Hello,

We make drives and motion components for builders of packaging and assembly machines. We need an AC servo motor of 400 W to go with our 200 V drive. We expect to build 50,000 a year on our own lines, and will tool up for it.

The motor must give 1.27 N m continuously at 3000 rpm and 3.82 N m at peak, and must run to 5000 rpm. The drive supplies 2.8 A continuously and 8.5 A at peak. Rotor inertia should stay under 0.25 × 10⁻⁴ kg m². The shaft must creep smoothly, and be balanced to G6.3 at 5000 rpm with half a key. No brake is needed.

It bolts to the usual 60 mm servo face: pilot 50 h7, 3 mm high, and four 5.5 mm holes on a 70 mm circle, with the screws driven from behind. The shaft is 14 h6, ends 30 mm in front of the face, and has a 5 × 5 × 20 mm key and an M5 thread 8 mm deep in its end. Behind the face we have 140 mm. The body stays inside the 60 mm square, except on one side, where rigid parts may stand up to 15 mm proud. Without leads it should weigh less than 2 kg.

Belts pull on the shaft with 245 N, 17 mm in front of the face, and there can be 74 N along it either way. Fitters push hubs on with up to 1 kN. The bearings should last 20,000 hours at 3000 rpm under the running loads.

The machines stand in air of up to 40 °C and get splashed, so we need IP55, except where the shaft comes out. The motor sits on an aluminium plate of about 250 × 250 × 6 mm.

Our drive feeds the encoder 5 V and reads a 13-bit position over RS-485. At switch-on it must tell the drive the rotor's angle closely enough to start the motor. Our cable sets take M23 round plugs, six-pole for power and seventeen-pole for the encoder.

The designer's answer:

**What sizes the motor**

The torque, the inertia limit and the 140 mm of length fix the rotor between them. At a given magnetic loading, torque goes with diameter squared times length, and inertia with diameter to the fourth times length.

I choose a rotor of 27.1 mm over the magnets and a stack of 52 mm. At the 13.75 mm wrap radius, 1.27 N m is a shear of 1.27 / (2π × 0.01375² × 0.052) = 21 kPa, which is reasonable without a fan. A 32 mm rotor would need only 37 mm of stack, but its inertia would come to about 0.28 × 10⁻⁴ kg m². A 22 mm rotor would need 79 mm of stack and push the motor past 150 mm.

The belt load acts 22.5 mm before the front bearing's middle, and the bearings are 80.5 mm apart. The front one carries 245 × 103 / 80.5 = 313 N and the rear one 68 N.

**Twelve wound teeth in a shrunk frame**

The stator has twelve slots, and the rotor eight poles. A one-piece stator would have to be wound by a needle through the slot mouths. The finished coils stand only 0.44 mm apart, so no needle could pass. I therefore split the ring into twelve segments, wind each tooth in the open and close the ring afterwards.

Each segment is 104 sheets of 0.5 mm M400-50A, interlocked by dimples. That makes 62 million sheets a year, which is work for a progressive die. PBT-GF30 end insulators and folded 0.15 mm liners separate coil and iron.

Four coils of 55 turns in series make a phase. With about 0.85 T in the warm gap, the torque constant is 2.12 × 0.866 × 0.966 × 220 × 0.028 × 0.052 × 0.85 = 0.48 N m/A. Rated torque then takes 2.65 A. Cold, at 0.52 N m/A, the back EMF between lines at 5000 rpm is 0.52 × 524 / √3 = 157 V. Seventy turns would use up the whole 200 V.

The frame is a 6063 extrusion, bored to 54 mm and shrunk over the ring with 0.08 mm of grip. A casting would lose 1.4 mm to one degree of draft over its 79 mm, and the wall is only 2.5 mm at the corners. The extruded section also carries the corner reliefs that let a driver reach the mounting screws.

**A rotor that comes out from the front**

Two sintered cores carry eight arc magnets each, under a 0.2 mm aramid wrap. The stator bore is 28.4 mm, which leaves an air gap of 0.45 mm. The rear bearing is 28 mm outside, so it passes the stator's bore, and the finished rotor goes in from the front with both bearings on.

Twelve slots and eight poles cog 24 times a turn, every 15 degrees. The second row of magnets is set 7.5 degrees off the first, so the two rows oppose each other. This costs 3.4% of torque. One core serves for both rows: its keyway is 3.75 degrees off a pole's middle, and turning the second core over gives the stagger.

The shaft is C45. Its highest bending stress is at the 13.67 mm undercut behind the collar: 68 N × 65.7 mm / 251 mm³ = 18 MPa. Even tripled for the sharp corner that is 54 MPa, and C45 endures about 250 MPa in rotating bending.

**Holding the shaft both ways**

The front bearing is a 6202 and locates the shaft. A stamped cover clamps its outer ring through a thrust ring, with three M2 screws. The inner ring sits between the shaft's collar and a circlip. A press fit alone would leave a 1 kN push to friction. With the circlip, the groove's shoulder carries 1000 / 16 = 62 MPa.

The 6001 behind floats on three nested wave washers that give 91 N. This is more than the 74 N inward push, so the bearings stay loaded.

A forward pull adds to the spring, and the front bearing then sees 165 N along the shaft. Its equivalent load is 0.56 × 313 + 1.8 × 165 = 472 N. Against a rating of 7.8 kN that gives 4,500 million turns, or 25,000 hours at 3000 rpm.

**Brackets, cover and tie screws**

Both brackets and the encoder cover are die cast in A380, which suits their ribs, pockets and bosses at this volume. Bearing seats and spigots are turned. The front spigot is turned from the finished pilot and face, so that the stator runs true to the flange.

Four M3 tie screws, 90 mm long, run from the rear bracket through the frame into the front bracket. At 0.65 N m each pulls about 1.1 kN. With friction of 0.1 at 28 mm the joint holds 12 N m, against 3.82 N m at peak. The aluminium grows more than the screws when warm and adds up to 160 MPa to their shanks, so they are hardened steel.

**Reading the angle**

A resolver stands more heat, but its signals are analogue, and the drive wants serial data. I use a glass disc with 2048 lines, counted four times for 8192 steps, and three commutation tracks that show at switch-on which 15-degree sector the rotor is in. That is within 30 electrical degrees of the sector's middle, so the motor starts with at least 87% of its torque.

The disc's hub slides and turns on the shaft until two set screws lock it. That sets both the 0.5 mm sensor gap and the commutation angle. The PPS housing shifts 0.4 mm each way to centre the sensor on the tracks. Two boards behind it hold the sensor and leave room for the controller and RS-485 driver, which aren't drawn.

**Leads and sealing**

An M23 plug is 26.5 mm across, so it can't sit on a body with 15 mm to spare. Both leads are tails with the plugs on their ends. The power lead leaves forward through a moulded hood 13 mm high, and the encoder lead rises from a low plate on the cover. A crimped ferrule on each jacket takes the pull, so no solder joint or small plug does.

Inside, the phases are soldered to a ring-shaped board that joins the coils. The earth core goes through a notch in the rear bracket to its own screw. NBR gaskets seal the cover and both outlets, and liquid gasket seals the front joint.

**Assembly and service**

The wound segments are closed round a mandrel, the ring board is soldered on, and the hot frame goes over them. The winding is potted, and the power lead fitted. The balanced rotor is built into the front bracket and enters from the front. The rear bracket, tie screws and earth follow, then the encoder, which is set on live signals before the cover closes.

To change bearings, the cover and encoder come off first and the rotor leaves forward. The encoder must then be set again. The power lead is soldered and the winding potted, so a damaged lead is a workshop repair.

**Check against the brief**

- **Continuous torque:** 0.48 × 2.8 = 1.34 N m by calculation; to be tested.
- **Peak torque:** to be tested. Saturation brings my estimate down to about 3.8 N m at 8.5 A, with nothing in hand. If the test confirms that, the stack and rotor must grow by about 4 mm before release: 3.8 × 56 / 52 = 4.1 N m, with inertia near 0.23 × 10⁻⁴ kg m² and 169 V of back EMF.
- **Speed:** 5000 rpm is met on voltage, with 157 V of back EMF and about 173 V at 2.8 A, under the drive's 200 V.
- **Inertia:** met, at about 0.22 × 10⁻⁴ kg m² against 0.25: magnets 0.09, cores 0.06, shaft and the rest 0.07.
- **Smooth creep and G6.3:** to be tested, the balance with half a key in the shaft end. One long key fills most of the core keyways, and putty trims the rest.
- **Mounting face and shaft end:** met: pilot 49.99 × 3 mm, four 5.5 mm holes on 70 mm, shaft 13.995 mm, key 5 × 5 × 20 mm and M5 × 8. Hubs have 26.5 mm of the shaft's 30 mm, up to a 15 mm shoulder.
- **Length:** met, 124.5 mm behind the face, where there are 140 mm.
- **Height:** met, 13 mm proud with 15 mm allowed. The flexible encoder lead arches about 24 mm above the body and needs that room.
- **Mass:** met, under 1.7 kg against 2 kg: stator about 0.6, rotor and bearings 0.4, housing 0.4, the rest under 0.3.
- **Hub push of 1 kN:** met. The bearing sets the limit, at about 1.9 kN, half its static rating of 3.75 kN.
- **Bearing life:** met on fatigue, at 25,000 hours. Grease life in a warm motor is to be tested.
- **Heat at 40 °C:** to be tested. The winding loses 3 × 2.8² × 1.68 × 1.39 = 55 W, and the body alone sheds about 18 W at a 50 K rise, so the machine plate must take most of it. I estimate 120 °C in the winding, which has class 155 insulation. It has no sensor and relies on the drive's overload guard, which the buyer has still to confirm.
- **IP55:** to be tested. The shaft's passage has no lip seal, as the brief allows.
- **Encoder:** the disc gives the 13 bits. The 5 V and RS-485 circuit isn't drawn yet and is to be tested. The angle at switch-on is met to a 15-degree sector, which is enough to start. Warming opens the sensor gap by about 0.08 mm; its signals when hot are to be tested.
- **Plugs:** met, M23 with six and seventeen poles.
- **Volume:** the processes suit 50,000 a year; not costed.

design.py (build123d, millimetres) builds the pieces and their assembly, and ends with product, the parts list, where each made piece names the folder of its shop programs. Its other words: bodies: what moves as one, the first standing still; joins: how the copies of a body hold; joints: a tree, each at 0 in the pose drawn; cables: drawn only; order: each copy with the way it comes from, and how far; show: about six seconds of the product at work; stands: false if it is held, hung or bolted down; mounted: what a wall, door or bench holds; in_place: wound, tied or threaded where it sits; carries: the load of its use; yearly: how many are made in a year; spec: the ratings, loads, sizes and flows of such a product; drives: what moves each axis; tools: tool points with their payload. Part 1 of 2:

FILE: design.py
"""AC servo motor, 400 W, 200 V, 60 mm flange, with a 13-bit optical encoder.

Pieces on the motor's axis have z along it toward the rear and y up.
A station (*_AT) is a distance behind the mounting face.
"""
import math

from build123d import *


# Mounting face: 60 mm servo flange, pilot 50 h7, four M5 on PCD 70
SQUARE = 60
FLANGE_T = 6
FLANGE_R = 5
PILOT_D = 49.99
PILOT_H = 3
BOLT_CIRCLE = 70
BOLT_HOLE = 5.5
RECESS_D = 46.2

# Body
RELIEF_R = 5.5
EDGE_R = 1.5
NECK_EDGE_R = 2.5
FRAME_AT = 11.5
REAR_AT = 90.5
BODY_L = 124.5
FRAME_L = REAR_AT - FRAME_AT
LEAD_IN = 0.4
SPIGOT_PLAY = 0.02
FRONT_BORE = 53
SEAT_RELIEF, SEAT_RELIEF_L = 0.2, 1.2  # at the stator's shoulder, so that the stack sits flat on it
TIE_X, TIE_Y = 14.8, 25.7  # tie screws in four lobes of the section
COVER_X, COVER_Y = 15, 26  # cover screws in the other four
TIE_HOLE = 3.3
TIE_SCREW_L, TIE_THREAD_L, TIE_SHANK = 90, 12, 2.7  # M3, rolled on the wire, tightened to 0.65 N m
TIE_HEAD_D, TIE_HEAD_H, TIE_SOCKET, TIE_SOCKET_DEPTH = 5.5, 3, 2.5, 1.7  # head as ISO 4762 M3
TAP_DRILL = {2: 1.6, 2.5: 2.05, 3: 2.5, 5: 4.2}
DRILL_POINT = 140

# Front bracket
BRACKET_DRAFT = 1.5
CORE_DRAFT = 3
FRONT_SPIGOT_H = 1.6
SPIGOT_BORE = 49.2
SHOULDER_D, SHOULDER_BOSS_D = 31, 39.4
POCKET_CIRCLE, POCKET_W, POCKET_FLOOR = 45, 3.8, 4
POCKET_ARC, POCKET_FROM = 40.5, (12, 67.5)
TIE_THREAD, TIE_DRILLED = 7.8, 8.8
LOBE_CORE_D = 4.2

# Bearing cover
PLATE_T = 0.8
PLATE_D = 46
CROWN_D, CROWN_H = 37, 2
CROWN_R, ROOT_R = 0.6, 0.5
STEP_D, STEP_H, STEP_SLOPE, STEP_R = 28.8, 0.4, 30, 1
PLATE_BORE = 16
PLATE_CIRCLE, PLATE_HOLE = 42, 2.2
PLATE_THREAD, PLATE_DRILLED = 5, 6
NIP = 0.25  # the rim stands this far off its floor, so that the screws clamp the bearing at its least width too
RECESS_AT = PLATE_T + NIP
THRUST_D, THRUST_BORE, THRUST_T = 34.2, 27, 1.2  # a ring between cover and outer ring, inside which the circlip runs

# Bearings: bore, outside, width, inner ring's outside, edge radius
FRONT_BEARING = (15, 35, 11, 21.4, 0.6)  # 6202
REAR_BEARING = (12, 28, 8, 17.1, 0.3)  # 6001; it passes the stator's bore
FRONT_BEARING_AT = PLATE_T - CROWN_H + THRUST_T
FRONT_SEAT_PLAY = 0.02  # H7, filled with retaining compound, so that the ring can't creep in the warm aluminium
CLIP_T, CLIP_B, CLIP_LUG, CLIP_LUG_W, CLIP_GAP, CLIP_HOLE = 1, 2.2, 3.6, 3.4, 3.3, 1.7  # DIN 471 15 x 1
CLIP_GROOVE_D, CLIP_GROOVE_W, CLIP_AT = 14.3, 1.1, FRONT_BEARING_AT - CLIP_T  # it takes a push on the shaft, to 2.6 kN
REAR_BEARING_AT = 82
RACE_W = 1.2  # half the width of a ball track
WAVE_OD, WAVE_ID, WAVE_T, WAVE_H, WAVE_FREE = 27.6, 23, 0.3, 1.9, 3.42  # 30 N and 970 MPa each
WAVES = 3  # nested: 91 N, more than the rated thrust
WAVE_ROOM = WAVE_H + (WAVES - 1) * WAVE_T

# Stator: 12 slots, four coils in series in each phase; 0.52 N m/A cold and 0.48 warm, 1.7 ohm and 5 mH a phase
# Class 155 insulation; at rated load in 40 C air the winding loses 55 W and reaches about 120 C, the frame 90 C
SLOTS, TURNS, COIL_OHMS = 12, 55, 0.42
STATOR_D, STATOR_BORE = 54, 28.4
SHRINK_FIT = 0.08  # the frame goes on at 200 C, 0.14 loose; in service it gives up 0.035 of the fit
STACK_AT, STACK_L, SHEET_T = 20.3, 52, 0.5
SHEETS = round(STACK_L / SHEET_T)
STACK_MID, STACK_END = STACK_AT + STACK_L / 2, STACK_AT + STACK_L
HALF_PITCH = 180 / SLOTS
TOOTH_W, TOOTH_FROM, YOKE_FROM = 4, 15.2, 24.2
SHOE, SLOT_R = 0.7, 0.4
TONGUE_AT, TONGUE_R, TONGUE_PLAY = 26, 0.5, 0.02
DIMPLES, DIMPLE_D, DIMPLE_H, DIMPLE_FIT = [(17.5, 0), (22, 0)], 1.2, 0.25, 0.01  # they interlock each segment's sheets in the die
PEG_AT, PEG_HOLE, PEG_D, PEG_L = 25.3, 1.6, 1.45, 2.5
LINER_T, LINER_OVER, LINER_PLAY, LINER_SEAM = 0.15, 1, 0.05, 0.1
LINER_TRIM = 0.2  # room at each end of a liner
SADDLE_H, SADDLE_R = 1.6, 0.6
CHEEK_H, CHEEK_T = 5.8, 0.9
INNER_CHEEK_AT, INNER_CHEEK_W, OUTER_CHEEK_W = 14.3, 6.8, 12
FOOT_TO, FOOT_W, FOOT_T = 26.1, 5.6, 1
GUIDE_W, GUIDE_T, GUIDE_LEAD = 3, 0.8, 0.5
MOULD_DRAFT = 1
COIL_FROM, COIL_TO, COIL_GAP = 15.3, 23.85, 0.23
WIRE_D, COIL_END_X, COIL_END_Y = 0.6, 22, 3
POTTING_BORE, POTTING_COVER = 30, 0.4  # the front face is cast against a cap, 1 mm short of the bracket's spigot
RING_D, RING_BORE, RING_T, RING_HOLE = 50, 29, 1.2, 0.9
RING_AT = STACK_END + CHEEK_H
PIN_CIRCLE, PIN_D, PIN_L, PIN_HOLE = 40.4, 1, 6, 1.1
PIN_ANGLES = [30 * k - math.degrees(math.atan2(COIL_END_Y, COIL_END_X)) for k in (2, 3, 4)]

# Shaft: end 14 h6 x 30, key DIN 6885 A 5 x 5 x 20, M5 x 8
SHAFT_OUT, SHAFT_D = 30, 13.995
KEY, KEY_CHAMFER, KEY_SEAT, KEY_AT = (5, 20), 0.3, 3, -17
KEY_FIT = 0.02  # keyways P9
END_THREAD, END_DRILLED = 8, 11
ROTOR_ANGLE = 10
JOURNAL_AT, JOURNAL_EDGE = -3.5, 0.2  # a hub seats on this shoulder, clear of the bearing cover and the pilot
JOURNAL_FIT = 0.005  # k5
COLLAR_D, COLLAR_AT = 19, FRONT_BEARING_AT + FRONT_BEARING[2]
CORE_BORE, CORE_PLAY = 14, 0.03  # bonded: a press would split the sintered wall over the key
WAIST_D, NECK_D = 13.9, 11.8
HUB_SEAT_AT, HUB_BORE, HUB_PLAY, SHAFT_END = 98.5, 8, 0.02, 111.5
UNDERCUT_W, UNDERCUT, CENTRE_D = 1.5, 0.15, 2.5
CORE_KEY, CORE_KEY_CHAMFER, CORE_KEY_SEAT, CORE_KEYWAY = (3, 36), 0.2, 1.8, 1.4  # the longest DIN 6885 key of its section fills the cores' keyways for balance

# Rotor: 8 poles in two rows, half a cogging period apart
POLES, STAGGER = 8, 7.5
CORE_D, ROW_L = 21.1, STACK_L / 2
RIB_W, RIB_H = 0.8, 0.5
ROTOR_D, MAGNET_ARC, MAGNET_EDGE, BOND = 27.1, 40, 1.2, 0.02
WRAP_T = 0.2
PUTTY_R, PUTTY_W, PUTTY_ARC, PUTTY_H = 11.3, 2, 25, 1.2

# Rear bracket
REAR_D, REAR_T, REAR_SPIGOT_H, REAR_WEB_AT = 54.4, 4, 2.5, 1.2
EAR_W, SCALLOP_D = 5.6, 7.2
REAR_HUB_D, REAR_HUB_H, REAR_DRAFT = 34, 8.5, 2
REAR_RIB_W, REAR_RIB_H, REAR_RIBS = 2, 3.2, (45, 135, 225, 270, 315)
REAR_BOSS_D, EARTH_CIRCLE, EARTH_ANGLE, LUG_HEADING = 6.4, 46.4, 45, 145
EARTH_NOTCH_W, EARTH_NOTCH_R = 7, 21.5  # the earth core lies in it as the bracket goes on, and is screwed down from behind
RING_CLEAR_D, RING_CLEAR, SHAFT_HOLE = 19.5, 0.5, 13
REGISTER_D, REGISTER_H = 17, 1.5
TRIM = 0.4  # the encoder's housing shifts this far each way on the register, until the sensor reads all tracks evenly
LOCK_D, LOCK_T, LOCK_W = 6.2, 0.8, 1.3  # DIN 127 B M3
LUG_D, LUG_T, LUG_REACH, BARREL_D, BARREL_L = 5.5, 0.8, 9.7, 3.4, 4.8

# Encoder
HOUSING_AT = REAR_AT + REAR_T
HOUSING_D, HOUSING_WALL, HOUSING_FLOOR, HOUSING_H = 38.4, 1.8, 2, 9.9
HOUSING_CIRCLE, HOUSING_EAR_W, HOUSING_HOLE = 46.4, 6.6, 2.5 + 2 * TRIM
WINDOW_W, WINDOW_H, WINDOW_ANGLE = 5, 2.4, 120  # a feeler goes through it between disc and sensor
POST_CIRCLE, POST_D, POST_HOLE, POST_FIRST = 40.6, 5, 1.85, 30
DOWEL_CIRCLE, DOWEL_D, DOWEL_H, DOWEL_HOLE = 36.6, 1.3, 1.4, 1.5
TRACK_R = 14.5
LAMP_D, LAMP_H, LAMP_LENS, LAMP_RIM_D, LAMP_RIM_T, LAMP_AT = 4.7, 3.3, 1.3, 5.4, 0.4, 1.3
LAMP_BOSS_D, LAMP_BOSS_H, LAMP_GROOVE_W, LAMP_GROOVE = 7, 5.5, 4, 1.2
LAMP_PITCH, LAMP_WIRE, LAMP_LEGS_R, LAMP_HOLE = 2.54, 0.45, 21.2, 0.8
DISC_D, DISC_BORE, DISC_T, DISC_GAP = 33.2, 18, 1, 0.5
DISC_PLAY = 0.3  # the glass is centred by its track and bonded on its face
HUB_D, HUB_L, HUB_FLANGE_D, HUB_FLANGE_T, HUB_SPIGOT_H, HUB_EDGE = 14, 10.6, 21.4, 1.4, 1.2, 0.3
SET_D, SET_L, SET_POINT, SET_SOCKET, SET_Z, SET_ANGLES = 3, 3, 2.3, 1.5, 7.6, (0, 90)  # ISO 4026 M3 x 3, between the two boards
BOARD_D, BOARD_T, BOARD_HOLE, BOARD_BORE, BOARD_FLAT = 47, 1.6, 2.4, 15, 15
BOARD_NOTCH = 6  # a driver reaches the housing's screws past both boards
SPACER_D, SPACER_L = 4, 7
DETECTOR_AT = HOUSING_AT + HOUSING_H
MAIN_AT = DETECTOR_AT + BOARD_T + SPACER_L
SENSOR_W, SENSOR_H = 5, 0.9
DISC_AT = DETECTOR_AT - SENSOR_H - DISC_GAP - DISC_T
HUB_AT = DISC_AT - HUB_FLANGE_T
HEADER_Y, HEADER_PITCH, HEADER_L, HEADER_W, HEADER_H, HEADER_PIN = -12.5, 1.27, 5.5, 3.2, 2.5, 0.4
SOCKET_Y, SOCKET_W, SOCKET_L, SOCKET_H, SOCKET_WALL, SOCKET_PITCH = 11.5, 9.5, 4, 4.25, 0.6, 1.25  # JST GH
PLUG_L, PLUG_GRIP, CORE_PITCH = 5.7, 0.03, 1

# Encoder cover
GASKET_T, GASKET_GAP, GASKET_W, GASKET_INSET = 1, 0.8, 1.2, 0.1
TAB_X, TAB_W, TAB_T, TAB_H = 7.5, 3, 1.1, 3.5
COVER_AT = REAR_AT + GASKET_GAP
COVER_L = BODY_L - COVER_AT
COVER_WALL, COVER_DRAFT, COVER_CORE_DRAFT = 2.2, 0.8, 1.7
COVER_EDGE = 0.8
SEAT_DEPTH, SEAT_R = 6.5, 3.7
COVER_BOSS_D, COVER_FOOT_D, SEAT_BOSS_D = 6.4, 5.4, 11.2
COVER_HOLE, COVER_WAIST_AT, PIN_DRAFT = 3.3, 10, 1.2
WASHER_D, WASHER_BORE, WASHER_T = 6, 3.2, 1
HEAD_ROOM_W, HEAD_ROOM_H = 6.3, 7
COVER_THREAD, COVER_DRILLED = 8.5, 10
PAD_AT, PAD_W, PAD_Y, PAD_R, PAD_INSIDE = 100, 26, 29.2, 3, 25.5
PAD_RIB_AT, PAD_RIB_W, PAD_RIB_Y, PAD_THREAD, PAD_DRILLED = 101.5, 5.8, 22.6, 4.2, 4.9

# Outlets and leads
POWER_D, SIGNAL_D = 7.5, 5.5
HOOD_AT, HOOD_L, HOOD_W, HOOD_H = 69, 15.5, 21, 13
HOOD_TOP_W, HOOD_SHOULDER = 12.5, 2.7
HOOD_TOP_L, HOOD_TAIL, HOOD_WALL, HOOD_R = 12, 3.5, 1.6, 0.6
BASE_AT, BASE_L, BASE_W, BASE_T, BASE_R = 63.2, 27, 22, 2, 2
BASE_SCREWS, BASE_HOLE = (15.6, 21), 2.8
BASE_FOOT_D, BASE_NOTCH = 4.6, 5.2  # feet set the gasket's squeeze
BASE_MID = BASE_AT + BASE_L / 2
BUSH_W, BUSH_H, BUSH_OUT = 10, 6, 2
BUSH_L, JACKET_IN, GRIP = 3.8, 7.5, 0.4  # a bush's bore is GRIP under its lead
FERRULE_WALL, FERRULE_L, FERRULE_T, FERRULE_PLAY = 1, 2.5, 1, 0.2  # each jacket is crimped in a ferrule whose flange takes pull, push and twist
POWER_FLANGE, POWER_FLANGE_R = (14, 9.4), 1.5  # it stands between the hood's front wall and two ribs
FERRULE_AT = HOOD_AT - BUSH_OUT + BUSH_L
HOOD_RIB_T, HOOD_RIB_GAP, HOOD_RIB_FOOT = 1.2, 10, 2
WIRE_HOLE_D, WIRE_HOLE_AT, LIP_T, LIP_L = 7, 80.8, 1, 3
OUTLET_AT, OUTLET_W, OUTLET_L, OUTLET_T, OUTLET_R = 109.8, 24.5, 17.5, 4, 2.5
OUTLET_SCREWS, OUTLET_HOLE, OUTLET_SINK_D, OUTLET_SINK = (18.6, 10.4), 2.3, 4.3, 1.4
OUTLET_COLLAR_D, OUTLET_COLLAR_H = 12, 0.8
GLAND_D, GLAND_TAPER, GLAND_FLANGE, GLAND_SEAT = 10, 6, (15.8, 13.2), (17.8, 15.2)
SIGNAL_HOLE_D = 8.5  # the lead's plug passes it
SIGNAL_FLANGE = (12.6, 9.6)  # it lies in a pocket of the cover, under the seal and the outlet
SIGNAL_POCKET = tuple(size + FERRULE_PLAY for size in SIGNAL_FLANGE)
SQUEEZE, GLAND_SQUEEZE = 0.15, 0.3  # of each bush in its outlet; with the lead's share, a fifth to a quarter of its wall
SHELL_D, SHELL_L, GLAND_NUT_D, GLAND_NUT_L = 26.5, 34, 24.5, 12
COUPLING_D, COUPLING_L, COUPLING_BORE, CONTACT_L = 24, 20, 20, 9
POWER_PLUG = (112, 120, 40)
SIGNAL_PLUG = (110, 82, 52)

# Nameplate
LABEL_AT, LABEL_W, LABEL_L, LABEL_T, LABEL_R = 32, 35, 21, 0.1, 1

UP = (Align.CENTER, Align.CENTER, Align.MIN)
DOWN = (Align.CENTER, Align.CENTER, Align.MAX)


def tan(degrees):
    return math.tan(math.radians(degrees))


def polar(radius, degrees):
    return radius * math.cos(math.radians(degrees)), radius * math.sin(math.radians(degrees))


def pinwheel(x, y):
    return [(x, y), (-y, x), (-x, -y), (y, -x)]


def corners(across, along):
    return [(i * across / 2, j * along / 2) for j in (-1, 1) for i in (-1, 1)]


TIES, COVER_SCREWS = pinwheel(-TIE_X, TIE_Y), pinwheel(COVER_X, COVER_Y)
TIE_R = math.hypot(TIE_X, TIE_Y)
TIE_ANGLE = math.degrees(math.atan2(TIE_Y, -TIE_X))
PLATE_SCREWS = [polar(PLATE_CIRCLE / 2, 90 + 120 * k) for k in range(3)]
HOUSING_SCREWS = [(HOUSING_CIRCLE / 2, 0), (-HOUSING_CIRCLE / 2, 0)]
POSTS = [polar(POST_CIRCLE / 2, POST_FIRST + 120 * k) for k in range(3)]
DOWELS = [polar(DOWEL_CIRCLE / 2, a) for a in (210, 330)]
LAMP_LEGS = [(side * LAMP_PITCH / 2, LAMP_LEGS_R) for side in (-1, 1)]
EARTH = polar(EARTH_CIRCLE / 2, EARTH_ANGLE)
PINS = [polar(PIN_CIRCLE / 2, a) for a in PIN_ANGLES]
SET_PLACES = [Pos(0, 0, SET_Z) * Rot(0, 0, a) * Rot(0, 90, 0) for a in SET_ANGLES]


def outline(points):
    """A closed face through (x, y) or (x, y, corner radius)."""
    with BuildSketch() as face:
        with BuildLine():
            Polyline([p[:2] for p in points], close=True)
        make_face()
        for x, y, radius in (p for p in points if len(p) == 3):
            fillet(face.vertices().sort_by_distance((x, y, 0))[0], radius)
    return face.sketch


def turned(points):
    """A body of revolution about z through (r, z) or (r, z, corner radius)."""
    with BuildPart() as body:
        with BuildSketch(Plane.XZ):
            add(outline(points))
        revolve(axis=Axis.Z)
    return body.part


def tapped_hole(size, thread, drilled):
    """The room of a countersunk, tapped blind hole that runs from z = 0 toward -z."""
    r, core = size / 2, TAP_DRILL[size] / 2
    return turned([(0, 0), (r + 0.2, 0), (r, -0.2), (r, -thread), (core, -thread), (core, -drilled), (0, -drilled - core / tan(DRILL_POINT / 2))])


def body_section(inset=0.0, edge=EDGE_R):
    """The square with its corners relieved for the mounting screws."""
    half, radius = SQUARE / 2 - inset, RELIEF_R + inset
    flat = polar(BOLT_CIRCLE / 2, 45)[0] - radius
    lobes = zip(pinwheel(half, flat), pinwheel(flat, flat), pinwheel(flat, half))
    return outline([p for a, b, c in lobes for p in ((*a, edge), (*b, radius), (*c, edge))])


def ears(width):
    """Four round-ended arms from the axis to the tie screws."""
    with BuildSketch() as arms:
        with PolarLocations(TIE_R / 2, 4, TIE_ANGLE):
            SlotCenterToCenter(TIE_R, width)
    return arms.sketch


# Housing

def front_bracket_body():
    """Flange, neck, pilot and spigot, cored from the rear."""
    spigot, c = (FRONT_BORE - SPIGOT_PLAY) / 2, LEAD_IN
    end = FRAME_AT + FRONT_SPIGOT_H
    with BuildPart() as bracket:
        with BuildSketch():
            RectangleRounded(SQUARE, SQUARE, FLANGE_R)
        extrude(amount=FLANGE_T, taper=BRACKET_DRAFT)
        with BuildSketch(Plane.XY.offset(FLANGE_T)):
            add(body_section(FLANGE_T * tan(BRACKET_DRAFT), NECK_EDGE_R))
        extrude(amount=FRAME_AT - FLANGE_T, taper=BRACKET_DRAFT)
        add(turned([(0, 0), (0, -PILOT_H), (PILOT_D / 2 - c, -PILOT_H), (PILOT_D / 2, c - PILOT_H), (PILOT_D / 2, 0)]))
        add(turned([(SPIGOT_BORE / 2, FRAME_AT), (spigot, FRAME_AT), (spigot, end - c), (spigot - c, end), (SPIGOT_BORE / 2 + FRONT_SPIGOT_H * tan(CORE_DRAFT), end)]))
        with Locations((0, 0, FRAME_AT)):  # behind the bearing's shoulder
            Cone(SHOULDER_BOSS_D / 2, SHOULDER_BOSS_D / 2 - FRONT_SPIGOT_H * tan(CORE_DRAFT), FRONT_SPIGOT_H, align=UP)
        with BuildSketch(Plane.XY.offset(FRAME_AT)):  # cored between six ribs
            for start in (90 + 120 * k + a for k in range(3) for a in POCKET_FROM):
                with BuildLine(mode=Mode.PRIVATE) as arc:
                    CenterArc((0, 0), POCKET_CIRCLE / 2, start, POCKET_ARC)
                SlotArc(arc.edge(), POCKET_W)
        extrude(amount=POCKET_FLOOR - FRAME_AT, taper=CORE_DRAFT, mode=Mode.SUBTRACT)
        with BuildSketch(Plane.XY.offset(FRAME_AT)), Locations(COVER_SCREWS):  # the lobes without a screw are cored too
            Circle(LOBE_CORE_D / 2)
        extrude(amount=POCKET_FLOOR - FRAME_AT, taper=CORE_DRAFT, mode=Mode.SUBTRACT)
        fillet(bracket.edges().filter_by_position(Axis.Z, POCKET_FLOOR - 0.01, POCKET_FLOOR + 0.01).filter_by(GeomType.CIRCLE), 0.8)
    return bracket.part


def make_front_bracket():
    seat, c, end = (FRONT_BEARING[1] + FRONT_SEAT_PLAY) / 2, LEAD_IN, FRAME_AT + FRONT_SPIGOT_H
    with BuildPart() as bracket:
        add(front_bracket_body())
        add(turned([(0, -PILOT_H), (RECESS_D / 2 + c / 2, -PILOT_H), (RECESS_D / 2, c / 2 - PILOT_H), (RECESS_D / 2, RECESS_AT), (seat + c, RECESS_AT), (seat, RECESS_AT + c),
                    (seat, COLLAR_AT), (SHOULDER_D / 2, COLLAR_AT), (SHOULDER_D / 2, end), (0, end)]), mode=Mode.SUBTRACT)
        with PolarLocations(BOLT_CIRCLE / 2, 4, 45):
            Cylinder(BOLT_HOLE / 2, FLANGE_T, align=UP, mode=Mode.SUBTRACT)
        with Locations([(x, y, RECESS_AT) for x, y in PLATE_SCREWS]):
            add(tapped_hole(2, PLATE_THREAD, PLATE_DRILLED), rotation=(180, 0, 0), mode=Mode.SUBTRACT)
        with Locations([(x, y, FRAME_AT) for x, y in TIES]):
            add(tapped_hole(3, TIE_THREAD, TIE_DRILLED), mode=Mode.SUBTRACT)
    return bracket.part


def bearing_cover_faces(rim, bore):
    """The front and the back of the drawn sheet as (r, z, radius), each from the rim inward."""
    t, wall, step = PLATE_T, CROWN_D / 2, STEP_D / 2
    run, shift = STEP_H / tan(STEP_SLOPE), t * tan(STEP_SLOPE / 2)
    front = [(rim, 0), (wall, 0, ROOT_R), (wall, -CROWN_H, CROWN_R + t), (step, -CROWN_H, STEP_R), (step - run, -CROWN_H - STEP_H, STEP_R + t), (bore, -CROWN_H - STEP_H)]
    back = [(rim, t), (wall - t, t, ROOT_R + t), (wall - t, t - CROWN_H, CROWN_R), (step - shift, t - CROWN_H, STEP_R + t), (step - shift - run, t - CROWN_H - STEP_H, STEP_R), (bore, t - CROWN_H - STEP_H)]
    return front, back


def make_bearing_cover():
    front, back = bearing_cover_faces(PLATE_D / 2, PLATE_BORE / 2)
    with BuildPart() as cover:
        add(turned(front + back[::-1]))
        with Locations(PLATE_SCREWS):
            Hole(PLATE_HOLE / 2)
    return cover.part


def make_thrust_ring():
    return tube(THRUST_D, THRUST_BORE, THRUST_T)


def make_frame():
    front, rear, c, shoulder = FRONT_BORE / 2, STATOR_D / 2, LEAD_IN, STACK_AT - FRAME_AT
    with BuildPart() as frame:
        with BuildSketch():
            add(body_section())
            with Locations(TIES):
                Circle(TIE_HOLE / 2, mode=Mode.SUBTRACT)
        extrude(amount=FRAME_L)
        add(turned([(0, 0), (front + c, 0), (front, c), (front, shoulder), (rear + SEAT_RELIEF, shoulder), (rear + SEAT_RELIEF, shoulder + SEAT_RELIEF_L / 2),
                    (rear, shoulder + SEAT_RELIEF_L), (rear, FRAME_L - c), (rear + c, FRAME_L), (0, FRAME_L)]), mode=Mode.SUBTRACT)
        with Locations([(x, y, FRAME_L) for x, y in COVER_SCREWS]):
            add(tapped_hole(3, COVER_THREAD, COVER_DRILLED), mode=Mode.SUBTRACT)
        with BuildSketch(Plane.XZ.offset(-SQUARE / 2)):
            with Locations((0, WIRE_HOLE_AT - FRAME_AT)):
                Circle(WIRE_HOLE_D / 2)
            with Locations((0, BASE_MID - FRAME_AT)), Locations(corners(*BASE_SCREWS)):
                Circle(2.5 / 2)
        extrude(amount=SQUARE / 4, mode=Mode.SUBTRACT)
    return frame.part


def earth_notch(top):
    """Open at the rim, and cored from the hub's side up to top."""
    with BuildPart() as notch:
        with BuildSketch(Plane.XY.offset(-REAR_SPIGOT_H)):
            with Locations((0, EARTH_NOTCH_R)):
                RectangleRounded(EARTH_NOTCH_W, 2 * EARTH_NOTCH_W, EARTH_NOTCH_W / 3, align=(Align.CENTER, Align.MIN))
        extrude(amount=REAR_SPIGOT_H + top, taper=CORE_DRAFT)
    return notch.part


def rear_bracket_body():
    """A ribbed plate with its ears, spigot, hub and register; z = 0 lies on the frame's end."""
    spigot, hub, c = (STATOR_D - SPIGOT_PLAY) / 2, REAR_HUB_D / 2, LEAD_IN
    web, lean = Plane.XY.offset(REAR_WEB_AT), tan(REAR_DRAFT)
    with BuildPart() as bracket:
        with BuildSketch():
            Circle(REAR_D / 2)
            add(ears(EAR_W))
        extrude(amount=REAR_T, taper=REAR_DRAFT)
        with Locations(COVER_SCREWS):  # the cover's bosses stand in these
            Cone(SCALLOP_D / 2, SCALLOP_D / 2 + REAR_T * lean, REAR_T, align=UP, mode=Mode.SUBTRACT)
        add(turned([(0, 0), (0, -REAR_SPIGOT_H), (spigot - c, -REAR_SPIGOT_H), (spigot, c - REAR_SPIGOT_H), (spigot, 0)]))
        room = REAR_WEB_AT + REAR_SPIGOT_H
        add(turned([(0, -REAR_SPIGOT_H), (SPIGOT_BORE / 2, -REAR_SPIGOT_H), (SPIGOT_BORE / 2 - room * tan(CORE_DRAFT), REAR_WEB_AT, 0.8), (0, REAR_WEB_AT)]), mode=Mode.SUBTRACT)
        add(turned([(0, -REAR_HUB_H), (hub - (REAR_HUB_H + REAR_WEB_AT) * lean, -REAR_HUB_H), (hub, REAR_WEB_AT, 0.8), (hub + 1, REAR_WEB_AT), (hub + 1, REAR_T), (0, REAR_T)]))
        with BuildSketch(web):
            for angle in REAR_RIBS:
                with PolarLocations((REAR_HUB_D + SPIGOT_BORE) / 4, 1, angle):
                    Rectangle((SPIGOT_BORE - REAR_HUB_D) / 2 + 2, REAR_RIB_W)
        extrude(amount=-REAR_RIB_H, taper=CORE_DRAFT)
        with BuildSketch(web):
            with Locations(*HOUSING_SCREWS, EARTH):
                Circle(REAR_BOSS_D / 2)
        extrude(amount=-room, taper=CORE_DRAFT)
        top = REAR_T + REGISTER_H
        add(turned([(0, REAR_T), (REGISTER_D / 2, REAR_T), (REGISTER_D / 2, top - c), (REGISTER_D / 2 - c, top), (0, top)]))
        add(earth_notch(top), mode=Mode.SUBTRACT)
    return bracket.part


def make_rear_bracket():
    seat, c, top = REAR_BEARING[1] / 2, LEAD_IN, REAR_T + REGISTER_H
    floor = REAR_BEARING_AT + REAR_BEARING[2] + WAVE_ROOM - REAR_AT
    with BuildPart() as bracket:
        add(rear_bracket_body())
        add(turned([(0, -REAR_HUB_H), (seat + c, -REAR_HUB_H), (seat, c - REAR_HUB_H), (seat, floor), (RING_CLEAR_D / 2, floor), (RING_CLEAR_D / 2, floor + RING_CLEAR),
                    (SHAFT_HOLE / 2, floor + RING_CLEAR), (SHAFT_HOLE / 2, top), (0, top)]), mode=Mode.SUBTRACT)
        with Locations(TIES):
            Hole(TIE_HOLE / 2)
        with Locations(HOUSING_SCREWS):
            Hole(2.5 / 2)
        with Locations(EARTH):
            Hole(3 / 2)
    return bracket.part


def cover_skin():
    """The outside of the encoder cover, with the four seats of its screws."""
    with BuildPart() as skin:
        with BuildSketch():
            add(body_section())
        extrude(amount=COVER_L, taper=COVER_DRAFT)
        chamfer(skin.edges().group_by(Axis.Z)[-1], COVER_EDGE)
        with BuildSketch(Plane.XY.offset(COVER_L - SEAT_DEPTH)):
            for turn in range(0, 360, 90):
                with Locations(Rot(0, 0, turn) * Pos(COVER_X - SEAT_R, COVER_Y - SEAT_R)):
                    RectangleRounded(4 * SEAT_R, 4 * SEAT_R, SEAT_R, align=Align.MIN)
        extrude(amount=SEAT_DEPTH + 1, taper=-REAR_DRAFT, mode=Mode.SUBTRACT)
    return skin.part


def cover_room():
    """The inside of the encoder cover, between its bosses."""
    depth, lean = COVER_L - COVER_WALL, tan(COVER_CORE_DRAFT)
    step = COVER_L - SEAT_DEPTH - COVER_WALL
    with BuildPart() as room:
        with BuildSketch():
            add(body_section(COVER_WALL, COVER_WALL))
        extrude(amount=depth, taper=COVER_CORE_DRAFT)
        fillet(room.edges().group_by(Axis.Z)[-1], 0.8)
        with BuildSketch():
            add(ears(HEAD_ROOM_W))
        extrude(amount=HEAD_ROOM_H, taper=COVER_CORE_DRAFT)
        with Locations(COVER_SCREWS):
            Cone(COVER_BOSS_D / 2, COVER_BOSS_D / 2 + depth * lean, depth, align=UP, mode=Mode.SUBTRACT)
        with Locations([(x, y, step) for x, y in COVER_SCREWS]):
            Cone(SEAT_BOSS_D / 2, SEAT_BOSS_D / 2 + SEAT_DEPTH * lean, SEAT_DEPTH, align=UP, mode=Mode.SUBTRACT)
        with BuildSketch(Plane.XY.offset(PAD_AT - COVER_AT)):  # metal for the outlet's threads
            with Locations((0, PAD_INSIDE + lean * depth / 2)):
                RectangleRounded(PAD_W - 2, 10, 1, align=(Align.CENTER, Align.MIN))
        extrude(amount=BODY_L - PAD_AT, taper=-COVER_CORE_DRAFT, mode=Mode.SUBTRACT)
        with BuildSketch(Plane.XY.offset(COVER_L)):  # two ribs keep those threads blind
            with Locations([(side * OUTLET_SCREWS[0] / 2, PAD_RIB_Y) for side in (-1, 1)]):
                RectangleRounded(PAD_RIB_W, 10, 2, align=(Align.CENTER, Align.MIN))
        extrude(amount=PAD_RIB_AT - BODY_L, taper=COVER_CORE_DRAFT, mode=Mode.SUBTRACT)
    return room.part


def cover_foot():
    """It stands on the frame and limits the gasket's squeeze"""
    return turned([(0, 0), (0, -GASKET_GAP), (COVER_FOOT_D / 2 - GASKET_GAP * tan(CORE_DRAFT), -GASKET_GAP), (COVER_FOOT_D / 2, 0)])


def cover_hole():
    lean, seat, waist = tan(PIN_DRAFT), COVER_L - SEAT_DEPTH, COVER_HOLE / 2
    return turned([(0, -GASKET_GAP), (waist + (COVER_WAIST_AT + GASKET_GAP) * lean, -GASKET_GAP), (waist, COVER_WAIST_AT), (waist + (seat - COVER_WAIST_AT) * lean, seat), (0, seat)])


def make_encoder_cover():
    with BuildPart() as cover:
        add(cover_skin())
        add(cover_room(), mode=Mode.SUBTRACT)
        with Locations(COVER_SCREWS):
            add(cover_foot())
            add(cover_hole(), mode=Mode.SUBTRACT)
        with BuildSketch(Plane.XZ.offset(-PAD_Y)):  # flat seat of the outlet
            with Locations((0, PAD_AT - COVER_AT)):
                RectangleRounded(PAD_W, COVER_L, PAD_R, align=(Align.CENTER, Align.MIN))
        extrude(amount=-1, mode=Mode.SUBTRACT)
        with BuildSketch(Plane.XZ.offset(-PAD_Y)):
            with Locations((0, OUTLET_AT - COVER_AT)):
                Circle(SIGNAL_HOLE_D / 2)
        extrude(amount=PAD_Y - PAD_INSIDE + 1, mode=Mode.SUBTRACT)
        with BuildSketch(Plane.XZ.offset(-PAD_Y)):
            with Locations((0, OUTLET_AT - COVER_AT)):
                SlotOverall(*SIGNAL_POCKET)
        extrude(amount=FERRULE_T, mode=Mode.SUBTRACT)
        with Locations([(x, PAD_Y, OUTLET_AT - COVER_AT + z) for x, z in corners(*OUTLET_SCREWS)]):
            add(tapped_hole(2, PAD_THREAD, PAD_DRILLED), rotation=(-90, 0, 0), mode=Mode.SUBTRACT)
    return cover.part


def make_cover_gasket():
    with BuildPart() as gasket:
        with BuildSketch():
            add(body_section(GASKET_INSET))
            add(body_section(GASKET_INSET + GASKET_W, 0.5), mode=Mode.SUBTRACT)
        extrude(amount=GASKET_T)
        inside = SQUARE / 2 - COVER_WALL - 0.1
        with PolarLocations(inside - TAB_T, 4), Locations((0, TAB_X), (0, -TAB_X)):  # tabs that stand in the cover and locate it
            Box(TAB_T + COVER_WALL / 2, TAB_W, GASKET_GAP, align=(Align.MIN, Align.CENTER, Align.MIN))
            Box(TAB_T, TAB_W, TAB_H, align=(Align.MIN, Align.CENTER, Align.MIN))
    return gasket.part


def make_tie_screw():
    shank, head, thread = TIE_SHANK / 2, TIE_HEAD_D / 2, TIE_THREAD_L - TIE_SCREW_L
    with BuildPart() as screw:
        add(turned([(0, -TIE_SCREW_L), (3 / 2, -TIE_SCREW_L), (3 / 2, thread), (shank, thread), (shank, 0, 0.15), (head, 0), (head, TIE_HEAD_H, 0.3), (0, TIE_HEAD_H)]))
        with BuildSketch(Plane.XY.offset(TIE_HEAD_H)):
            RegularPolygon(TIE_SOCKET / 2, 6, major_radius=False)
        extrude(amount=-TIE_SOCKET_DEPTH, mode=Mode.SUBTRACT)
    return screw.part


def make_nameplate():
    with BuildPart() as label:
        with BuildSketch():
            RectangleRounded(LABEL_W, LABEL_L, LABEL_R)
        extrude(amount=LABEL_T)
    return label.part


# Stator: a segment's pieces have x along the tooth, outward from the motor's axis

def segment_blank():
    half, shoe = TOOTH_W / 2, TOOTH_W / 2 + SHOE
    with BuildPart() as sheet:
        with BuildSketch() as segment:
            Circle((STATOR_D + SHRINK_FIT) / 2)
            Circle(STATOR_BORE / 2, mode=Mode.SUBTRACT)
            add(outline([(0, 0), polar(STATOR_D, -HALF_PITCH), polar(STATOR_D, HALF_PITCH)]), mode=Mode.INTERSECT)
            slot = outline([(0, shoe), (TOOTH_FROM - SHOE, shoe), (TOOTH_FROM, half, SLOT_R), (YOKE_FROM, half, SLOT_R), (YOKE_FROM, YOKE_FROM), (0, YOKE_FROM)])
            add([slot, slot.mirror(Plane.XZ)], mode=Mode.SUBTRACT)
            with Locations(polar(TONGUE_AT, HALF_PITCH)):
                Circle(TONGUE_R)
            with Locations(polar(TONGUE_AT, -HALF_PITCH)):
                Circle(TONGUE_R + TONGUE_PLAY, mode=Mode.SUBTRACT)
            with Locations((PEG_AT, 0)):
                Circle(PEG_HOLE / 2, mode=Mode.SUBTRACT)
        extrude(amount=SHEET_T)
    return sheet.part


def make_lamination():
    """Two half-sheared dimples, which the die presses into the pits of the sheet before."""
    with BuildPart() as sheet:
        add(segment_blank())
        with Locations(DIMPLES):
            Cylinder(DIMPLE_D / 2, DIMPLE_H, align=UP, mode=Mode.SUBTRACT)
            with Locations((0, 0, SHEET_T)):
                Cylinder((DIMPLE_D + DIMPLE_FIT) / 2, DIMPLE_H, align=UP)
    return sheet.part


def make_end_lamination():
    """Its dimples are punched right through, which parts one pack from the next."""
    with BuildPart() as sheet:
        add(segment_blank())
        with Locations(DIMPLES):
            Hole(DIMPLE_D / 2)
    return sheet.part


def insulator(guide):
    """An end cap for one tooth, parted on its middle plane; z = 0 lies on the stack."""
    inner, outer = INNER_CHEEK_AT + CHEEK_T, YOKE_FROM + CHEEK_T
    arm, top = FOOT_TO - GUIDE_T, CHEEK_H + RING_T
    with BuildPart() as cap:
        with BuildSketch(Plane.YZ.offset(INNER_CHEEK_AT + 0.1)) as saddle:
            Rectangle(TOOTH_W, SADDLE_H, align=(Align.CENTER, Align.MIN))
            fillet(saddle.vertices().group_by(Axis.Y)[-1], SADDLE_R)
        extrude(amount=YOKE_FROM + CHEEK_T / 2 - INNER_CHEEK_AT)
        with BuildSketch(Plane.XZ):
            add(outline([(INNER_CHEEK_AT, LINER_OVER + LINER_TRIM), (inner, LINER_OVER + LINER_TRIM), (inner, CHEEK_H), (INNER_CHEEK_AT, CHEEK_H)]))
        extrude(amount=INNER_CHEEK_W / 2, both=True, taper=MOULD_DRAFT / 2)
        with BuildSketch(Plane.XZ):
            add(outline([(YOKE_FROM, 0), (outer + 0.1, 0), (outer + 0.1, CHEEK_H), (YOKE_FROM, CHEEK_H)]))
        extrude(amount=OUTER_CHEEK_W / 2, both=True, taper=MOULD_DRAFT / 2)
        with Locations(((outer + FOOT_TO) / 2, 0)):
            Box(FOOT_TO - outer, FOOT_W, FOOT_T, align=UP)
        with Locations((PEG_AT, 0)):
            add(turned([(0, 0), (0, -PEG_L), (PEG_D / 2 - 0.3, -PEG_L), (PEG_D / 2, 0.3 - PEG_L), (PEG_D / 2, 0)]))
        if guide:  # twelve of these centre the connection board
            with BuildSketch(Plane.XZ):
                add(outline([(outer, FOOT_T), (FOOT_TO, FOOT_T), (FOOT_TO, top), (arm + 0.3, top), (arm, top - GUIDE_LEAD), (arm, CHEEK_H), (outer, CHEEK_H)]))
            extrude(amount=GUIDE_W / 2, both=True)
    return cap.part


def make_front_insulator():
    return insulator(guide=False)


def make_rear_insulator():
    return insulator(guide=True)


def liner_path(inset):
    """A liner's corners, inset from its outer face: across the slot's mouth, along shoe, tooth and yoke, and back down the middle of the slot."""
    half, mouth, skew = TOOTH_W / 2, TOOTH_FROM - SHOE, inset * tan(22.5)
    middle = lambda x, off: (x, x * tan(HALF_PITCH) - (LINER_PLAY + off) / math.cos(math.radians(HALF_PITCH)))
    tip, across = middle(mouth + LINER_T + LINER_SEAM, 0), polar(inset, HALF_PITCH - 90)
    return [(mouth + inset, middle(mouth, 0)[1]), (mouth + inset, half + SHOE + skew), (TOOTH_FROM + skew, half + inset), (YOKE_FROM - inset, half + inset),
            middle(YOKE_FROM - inset, inset), (tip[0] + across[0], tip[1] + across[1])]


def liner_face(inset):
    first, *folds, last = liner_path(inset)
    return [first, *((x, y, SLOT_R - inset) for x, y in folds), last]


def make_slot_liner():
    """It wraps one side of a coil all round. The long flap is held open for winding, and then lies between the phases."""
    with BuildPart() as liner:
        with BuildSketch():
            add(outline(liner_face(0) + liner_face(LINER_T)[::-1]))
        extrude(amount=STACK_L / 2 + LINER_OVER, both=True)
    return liner.part


def make_coil():
    """The layers fill the slot's wedge; with both ends of the wire. All turns are one body"""
    width, length = TOOTH_W + 2 * LINER_T, STACK_L + 2 * SADDLE_H
    with BuildPart() as coil:
        for x in (COIL_FROM, COIL_TO):
            build = x * tan(HALF_PITCH) - COIL_GAP - width / 2
            with BuildSketch(Plane.YZ.offset(x)):
                RectangleRounded(width + 2 * build, length + 2 * build, SADDLE_R + build)
        loft(ruled=True)
        with BuildSketch(Plane.YZ):
            RectangleRounded(width, length, SADDLE_R)
        extrude(amount=YOKE_FROM, mode=Mode.SUBTRACT)
        with Locations([(COIL_END_X, side * COIL_END_Y, length / 2) for side in (-1, 1)]):
            Cylinder(WIRE_D / 2, CHEEK_H - SADDLE_H + RING_T + WIRE_D, align=UP)
    return coil.part


def potting(height, cap, coil_turn):
    """The resin round one end of the winding, from the stack's end outward."""
    side = [(0, 0), (TOOTH_FROM - SHOE, TOOTH_W / 2), (YOKE_FROM, TOOTH_W / 2)]
    slot = side + [polar(YOKE_FROM / math.cos(math.radians(HALF_PITCH)), HALF_PITCH)]
    slot += [polar(math.hypot(x, y), 2 * HALF_PITCH - math.degrees(math.atan2(y, x))) for x, y in side[:0:-1]]
    buried = [cap, Pos(0, 0, -STACK_L / 2) * Rot(coil_turn, 0, 0) * make_coil()]
    with BuildPart() as resin:
        with BuildSketch():
            Circle(STATOR_D / 2 if coil_turn == 0 else FRONT_BORE / 2)
            Circle(POTTING_BORE / 2, mode=Mode.SUBTRACT)
        extrude(amount=height)
        with BuildSketch(), PolarLocations(0, SLOTS):
            add(outline(slot))
        extrude(amount=LINER_OVER + LINER_TRIM, mode=Mode.SUBTRACT)
        for piece in buried:
            with PolarLocations(0, SLOTS):
                add(piece, mode=Mode.SUBTRACT)
    return resin.part


def make_front_potting():
    return potting(CHEEK_H + POTTING_COVER, make_front_insulator(), 180)


def make_rear_potting():
    return potting(CHEEK_H, make_rear_insulator(), 0)


def make_connection_board():
    with BuildPart() as board:
        with BuildSketch():
            Circle(RING_D / 2)
            Circle(RING_BORE / 2, mode=Mode.SUBTRACT)
            with PolarLocations(COIL_END_X, SLOTS), Locations((0, COIL_END_Y), (0, -COIL_END_Y)):
                Circle(RING_HOLE / 2, mode=Mode.SUBTRACT)
            with Locations(PINS):
                Circle(PIN_HOLE / 2, mode=Mode.SUBTRACT)
        extrude(amount=RING_T)
    return board.part


def make_phase_pin():
    r = PIN_D / 2
    return turned([(0, 0), (r, 0), (r, RING_T), (2 * r, RING_T), (2 * r, RING_T + r), (r, RING_T + r), (r, PIN_L - r), (2 * r, PIN_L - r), (2 * r, PIN_L), (0, PIN_L)])


def make_earth_lug():
    with BuildPart() as lug:
        with BuildSketch():
            Circle(LUG_D / 2)
            Rectangle(LUG_REACH, BARREL_D - 1, align=(Align.MIN, Align.CENTER))
            Circle(3.2 / 2, mode=Mode.SUBTRACT)
        extrude(amount=LUG_T)
        with BuildSketch(Plane.YZ.offset(LUG_REACH)):
            with Locations((0, BARREL_D / 2 + 0.1)):
                Circle(BARREL_D / 2)
                Circle(BARREL_D / 2 - LUG_T, mode=Mode.SUBTRACT)
        extrude(amount=-BARREL_L)
    return lug.part


# Rotor

FRONT_JOURNAL = FRONT_BEARING[0] + JOURNAL_FIT
REAR_JOURNAL = REAR_BEARING[0] + JOURNAL_FIT
CORE_SEAT, HUB_SEAT = CORE_BORE - CORE_PLAY, HUB_BORE - HUB_PLAY
NECK_AT = REAR_BEARING_AT + REAR_BEARING[2] + 0.5


def make_shaft():
    c, w, u, e = LEAD_IN, UNDERCUT_W, UNDERCUT, JOURNAL_EDGE
    out, front, groove, collar, seat, waist, rear, neck, hub = (d / 2 for d in (SHAFT_D, FRONT_JOURNAL, CLIP_GROOVE_D, COLLAR_D, CORE_SEAT, WAIST_D, REAR_JOURNAL, NECK_D, HUB_SEAT))
    with BuildPart() as shaft:
        add(turned([
            (0, -SHAFT_OUT), (out - 2 * c, -SHAFT_OUT), (out, 2 * c - SHAFT_OUT),
            (out, JOURNAL_AT - w), (out - u, JOURNAL_AT - w), (out - u, JOURNAL_AT), (front - e, JOURNAL_AT), (front, JOURNAL_AT + e),
            (front, CLIP_AT), (groove, CLIP_AT), (groove, CLIP_AT + CLIP_GROOVE_W), (front, CLIP_AT + CLIP_GROOVE_W),
            (front, COLLAR_AT - w), (front - u, COLLAR_AT - w), (front - u, COLLAR_AT), (collar - c, COLLAR_AT), (collar, COLLAR_AT + c),
            (collar, STACK_AT), (seat - u, STACK_AT), (seat - u, STACK_AT + w), (seat, STACK_AT + w), (seat, STACK_END), (waist, STACK_END + 1),
            (waist, REAR_BEARING_AT), (rear - u, REAR_BEARING_AT), (rear - u, REAR_BEARING_AT + w), (rear, REAR_BEARING_AT + w), (rear, NECK_AT), (neck, NECK_AT + 1),
            (neck, HUB_SEAT_AT), (hub - u, HUB_SEAT_AT), (hub - u, HUB_SEAT_AT + w), (hub, HUB_SEAT_AT + w), (hub, SHAFT_END - c), (hub - c, SHAFT_END),
            (CENTRE_D / 2, SHAFT_END), (0, SHAFT_END - CENTRE_D / 2 / tan(30))]))
        with Locations((0, 0, -SHAFT_OUT)):
            add(tapped_hole(5, END_THREAD, END_DRILLED), rotation=(180, 0, 0), mode=Mode.SUBTRACT)
        for (width, length), floor, middle in ((KEY, out - KEY_SEAT, KEY_AT), (CORE_KEY, seat - CORE_KEY_SEAT, STACK_MID)):
            with BuildSketch(Plane.XZ.offset(-floor)):
                with Locations((0, middle)):
                    SlotOverall(length - KEY_FIT, width - KEY_FIT, rotation=90)
            extrude(amount=-width, mode=Mode.SUBTRACT)
    return shaft.part


def key(width, length, edge):
    with BuildPart() as bar:
        with BuildSketch():
            SlotOverall(length, width)
        extrude(amount=width)
        chamfer(bar.edges().group_by(Axis.Z)[0] + bar.edges().group_by(Axis.Z)[-1], edge)
    return bar.part


def core_section(bore):
    """The keyway is a half stagger off the middle of a pole, so the second core, turned over, makes the whole."""
    with BuildSketch() as section:
        Circle(CORE_D / 2)
        with PolarLocations(CORE_D / 2, POLES, 90 + 180 / POLES + STAGGER / 2):
            RectangleRounded(2 * RIB_H, RIB_W, 0.2)
        Circle(bore / 2, mode=Mode.SUBTRACT)
        RectangleRounded(CORE_KEY[0] + 0.1, CORE_BORE / 2 + CORE_KEYWAY, 0.2, align=(Align.CENTER, Align.MIN), mode=Mode.SUBTRACT)
    return section.sketch


def make_rotor_core():
    r, c, half = CORE_BORE / 2, LEAD_IN, ROW_L / 2
    with BuildPart() as core:
        with BuildSketch():
            add(core_section(CORE_BORE - 1))
        extrude(amount=half, both=True)
        add(turned([(0, -half), (r + c, -half), (r, c - half), (r, half - c), (r + c, half), (0, half)]), mode=Mode.SUBTRACT)
    return core.part


def make_magnet():
    r, a = CORE_D / 2 + BOND, MAGNET_ARC / 2
    with BuildPart() as magnet:
        with BuildSketch():
            with BuildLine():
                ThreePointArc(polar(r, -a), (r, 0), polar(r, a))
                Line(polar(r, a), polar(r + MAGNET_EDGE, a))
                ThreePointArc(polar(r + MAGNET_EDGE, a), (ROTOR_D / 2, 0), polar(r + MAGNET_EDGE, -a))
                Line(polar(r + MAGNET_EDGE, -a), polar(r, -a))
            make_face()
        extrude(amount=ROW_L / 2, both=True)
    return magnet.part


def tube(outside, bore, length):
    with BuildPart() as sleeve:
        with BuildSketch():
            Circle(outside / 2)
            Circle(bore / 2, mode=Mode.SUBTRACT)
        extrude(amount=length)
    return sleeve.part


def make_rotor_wrap():
    return tube(ROTOR_D + 2 * WRAP_T, ROTOR_D, STACK_L)


def make_balance_putty():
    with BuildPart() as dab:
        with BuildSketch():
            with BuildLine(mode=Mode.PRIVATE) as arc:
                CenterArc((0, 0), PUTTY_R, -PUTTY_ARC / 2, PUTTY_ARC)
            SlotArc(arc.edge(), PUTTY_W)
        extrude(amount=PUTTY_H)
        fillet(dab.edges().group_by(Axis.Z)[-1], PUTTY_H / 2)
    return dab.part


def inner_ring(bore, outside, width, land, edge):
    r, middle = land / 2, width / 2
    return turned([(bore / 2, 0, edge), (r, 0), (r, middle - RACE_W), (r - RACE_W, middle, RACE_W), (r, middle + RACE_W), (r, width), (bore / 2, width, edge)])


def outer_ring(bore, outside, width, land, edge):
    gap, rim, sunk, middle = land / 2 + 0.03, outside / 2 - 2.5, 0.3, width / 2
    return turned([(gap, sunk), (rim, sunk), (rim, 0), (outside / 2, 0, edge), (outside / 2, width, edge), (rim, width), (rim, width - sunk), (gap, width - sunk),
                   (gap, middle + RACE_W), (gap - RACE_W, middle, RACE_W), (gap, middle - RACE_W)])


def make_circlip():
    inner, across = CLIP_GROOVE_D / 2, (CLIP_GAP + CLIP_LUG_W) / 2
    down = math.sqrt((inner + CLIP_LUG - CLIP_HOLE) ** 2 - across ** 2)
    with BuildPart() as clip:
        with BuildSketch() as flat:
            with Locations((0, 0.2 * CLIP_B)):
                Circle(inner + 0.8 * CLIP_B)
            with Locations((-across, -0.6 * inner), (across, -0.6 * inner)):
                Rectangle(CLIP_LUG_W, inner + CLIP_LUG, align=(Align.CENTER, Align.MAX))
            Circle(inner + CLIP_LUG, mode=Mode.INTERSECT)
            Circle(inner, mode=Mode.SUBTRACT)
            Rectangle(CLIP_GAP, inner + 2 * CLIP_LUG, align=(Align.CENTER, Align.MAX), mode=Mode.SUBTRACT)
            fillet(flat.vertices(), 0.15 * CLIP_B)
            with Locations((-across, -down), (across, -down)):
                Circle(CLIP_HOLE / 2, mode=Mode.SUBTRACT)
        extrude(amount=CLIP_T)
    return clip.part


def make_wave_washer():
    wave = (WAVE_H - WAVE_T) / 2
    rims = [Edge.make_spline([(*polar(d / 2, a), wave + wave * math.cos(math.radians(3 * a))) for a in range(0, 360, 10)], periodic=True) for d in (WAVE_ID, WAVE_OD)]
    with BuildPart() as washer:
        extrude(Face.make_surface_from_curves(*rims), amount=WAVE_T, dir=(0, 0, 1))
    return washer.part

# Encoder

def lamp_pocket():
    """The lamp's stepped seat, with a groove for its leads."""
    rim, can, seat = LAMP_RIM_D / 2 + 0.1, LAMP_D / 2 + 0.08, LAMP_AT + LAMP_RIM_T
    with BuildPart() as pocket:
        with Locations((0, TRACK_R)):
            add(turned([(0, 0), (rim + 0.05, 0), (rim, seat), (can + 0.04, seat), (can, LAMP_BOSS_H), (0, LAMP_BOSS_H)]))
            Box(LAMP_GROOVE_W, LAMP_LEGS_R - TRACK_R, LAMP_GROOVE, align=(Align.CENTER, Align.MIN, Align.MIN))
    return pocket.part


def make_encoder_housing():
    r, lean, pilot = HOUSING_D / 2, tan(MOULD_DRAFT), REGISTER_D / 2 + TRIM
    inside, rise = r - HOUSING_WALL, HOUSING_H - HOUSING_FLOOR
    with BuildPart() as housing:
        add(turned([(pilot + LEAD_IN, 0), (r, 0), (r - HOUSING_H * lean, HOUSING_H), (inside, HOUSING_H), (inside - rise * lean, HOUSING_FLOOR, 0.5), (pilot, HOUSING_FLOOR), (pilot, LEAD_IN)]))
        with BuildSketch():
            SlotCenterToCenter(HOUSING_CIRCLE, HOUSING_EAR_W)
            Circle(inside, mode=Mode.SUBTRACT)
        extrude(amount=HOUSING_FLOOR, taper=MOULD_DRAFT)
        with BuildSketch(Plane.XY.offset(HOUSING_H - WINDOW_H)), PolarLocations(r, 1, WINDOW_ANGLE):
            Rectangle(4 * HOUSING_WALL, WINDOW_W)
        extrude(amount=WINDOW_H, taper=-CORE_DRAFT, mode=Mode.SUBTRACT)
        with Locations(POSTS):
            Cone(POST_D / 2, POST_D / 2 - HOUSING_H * lean, HOUSING_H, align=UP)
            Cone(POST_HOLE / 2 - HOUSING_H * lean / 2, POST_HOLE / 2 + HOUSING_H * lean / 2, HOUSING_H, align=UP, mode=Mode.SUBTRACT)
        with Locations([(x, y, HOUSING_H) for x, y in DOWELS]):
            add(turned([(0, 0), (DOWEL_D / 2, 0), (DOWEL_D / 2, DOWEL_H - 0.3), (DOWEL_D / 2 - 0.3, DOWEL_H), (0, DOWEL_H)]))
        with Locations((0, TRACK_R)):
            Cone(LAMP_BOSS_D / 2, LAMP_BOSS_D / 2 - LAMP_BOSS_H * lean, LAMP_BOSS_H, align=UP)
        add(lamp_pocket(), mode=Mode.SUBTRACT)
        with Locations(HOUSING_SCREWS):
            Hole(HOUSING_HOLE / 2)
    return housing.part


def make_lamp():
    """A lensed TO-46 can, its leads formed to run under the housing and up into the detector board."""
    r, base, low = LAMP_D / 2, LAMP_AT + LAMP_RIM_T, LAMP_GROOVE - LAMP_WIRE
    with BuildPart() as lamp:
        with Locations((0, TRACK_R)):
            add(turned([(0, LAMP_AT), (LAMP_RIM_D / 2, LAMP_AT), (LAMP_RIM_D / 2, base), (r, base), (r, base + LAMP_H), (r - 0.3, base + LAMP_H), (r - 0.3, base + LAMP_H + LAMP_LENS, LAMP_LENS - 0.1), (0, base + LAMP_H + LAMP_LENS)]))
        for x, y in LAMP_LEGS:
            with BuildLine():
                FilletPolyline((x, TRACK_R, base), (x, TRACK_R, low), (x, y, low), (x, y, HOUSING_H + BOARD_T + 0.8), radius=LAMP_WIRE)
            with BuildSketch(Plane.XY.offset(base)):
                with Locations((x, TRACK_R)):
                    Circle(LAMP_WIRE / 2)
            sweep()
    return lamp.part


def make_disc_hub():
    """It slides and turns on the shaft until its two set screws lock it: that sets the sensor's gap, and the commutation angle against the back EMF."""
    bore, sleeve, flange, spigot, c = HUB_BORE / 2, HUB_D / 2, HUB_FLANGE_D / 2, (DISC_BORE - DISC_PLAY) / 2, HUB_EDGE
    step = HUB_FLANGE_T + HUB_SPIGOT_H
    with BuildPart() as hub:
        add(turned([(bore + c, 0), (flange, 0), (flange, HUB_FLANGE_T), (spigot, HUB_FLANGE_T), (spigot, step - c), (spigot - c, step), (sleeve, step),
                    (sleeve, HUB_L - c), (sleeve - c, HUB_L), (bore, HUB_L), (bore, c)]))
        with Locations(SET_PLACES):
            Cylinder(SET_D / 2, sleeve, align=UP, mode=Mode.SUBTRACT)
    return hub.part


def make_code_disc():
    return tube(DISC_D, DISC_BORE, DISC_T)


def make_detector_board():
    with BuildPart() as board:
        with BuildSketch():
            Circle(BOARD_D / 2)
            Circle(BOARD_BORE / 2, mode=Mode.SUBTRACT)
            for places, d in ((POSTS, BOARD_HOLE), (DOWELS, DOWEL_HOLE), (LAMP_LEGS, LAMP_HOLE), (HOUSING_SCREWS, BOARD_NOTCH)):
                with Locations(places):
                    Circle(d / 2, mode=Mode.SUBTRACT)
        extrude(amount=BOARD_T)
    return board.part


def make_main_board():
    with BuildPart() as board:
        with BuildSketch():
            Circle(BOARD_D / 2)
            with Locations((0, BOARD_FLAT)):
                Rectangle(BOARD_D, BOARD_D, align=(Align.CENTER, Align.MIN), mode=Mode.SUBTRACT)
            with Locations(POSTS):
                Circle(BOARD_HOLE / 2, mode=Mode.SUBTRACT)
            with Locations(HOUSING_SCREWS):
                Circle(BOARD_NOTCH / 2, mode=Mode.SUBTRACT)
        extrude(amount=BOARD_T)
    return board.part


def make_sensor():
    with BuildPart() as chip:
        Box(SENSOR_W, SENSOR_W, SENSOR_H, align=DOWN)
    return chip.part


def make_board_socket():
    with BuildPart() as socket:
        Box(HEADER_L, HEADER_W, SPACER_L - HEADER_H, align=UP)
        with Locations((0, 0, 1)), GridLocations(HEADER_PITCH, HEADER_PITCH, 4, 2):
            Box(HEADER_PIN + 0.04, HEADER_PIN + 0.04, SPACER_L, align=UP, mode=Mode.SUBTRACT)
    return socket.part


def make_board_header():
    with BuildPart() as header:
        Box(HEADER_L, HEADER_W, HEADER_H, align=DOWN)
        with GridLocations(HEADER_PITCH, HEADER_PITCH, 4, 2):
            Box(HEADER_PIN, HEADER_PIN, HEADER_H + 3, align=DOWN)
    return header.part


def plug_section(play):
    """The plug's body with its keying rib, seen along the wires."""
    with BuildSketch() as section:
        with Locations((0, SOCKET_H / 2)):
            Rectangle(SOCKET_W - 3 * SOCKET_WALL + play, SOCKET_H - 3 * SOCKET_WALL + play)
        with Locations((0, SOCKET_H - 1.5 * SOCKET_WALL)):
            Rectangle(2 * SOCKET_PITCH + play, SOCKET_WALL + play)
    return section.sketch


def make_lead_socket():
    with BuildPart() as socket:
        Box(SOCKET_W, SOCKET_L, SOCKET_H, align=UP)
        with BuildSketch(Plane.XZ.offset(SOCKET_L / 2 - SOCKET_WALL)):
            add(plug_section(-PLUG_GRIP))
        extrude(amount=-SOCKET_L, mode=Mode.SUBTRACT)
    return socket.part


def make_lead_plug():
    with BuildPart() as plug:
        with BuildSketch(Plane.XZ.offset(SOCKET_L / 2 - SOCKET_WALL)):
            add(plug_section(0))
        extrude(amount=-PLUG_L)
    return plug.part
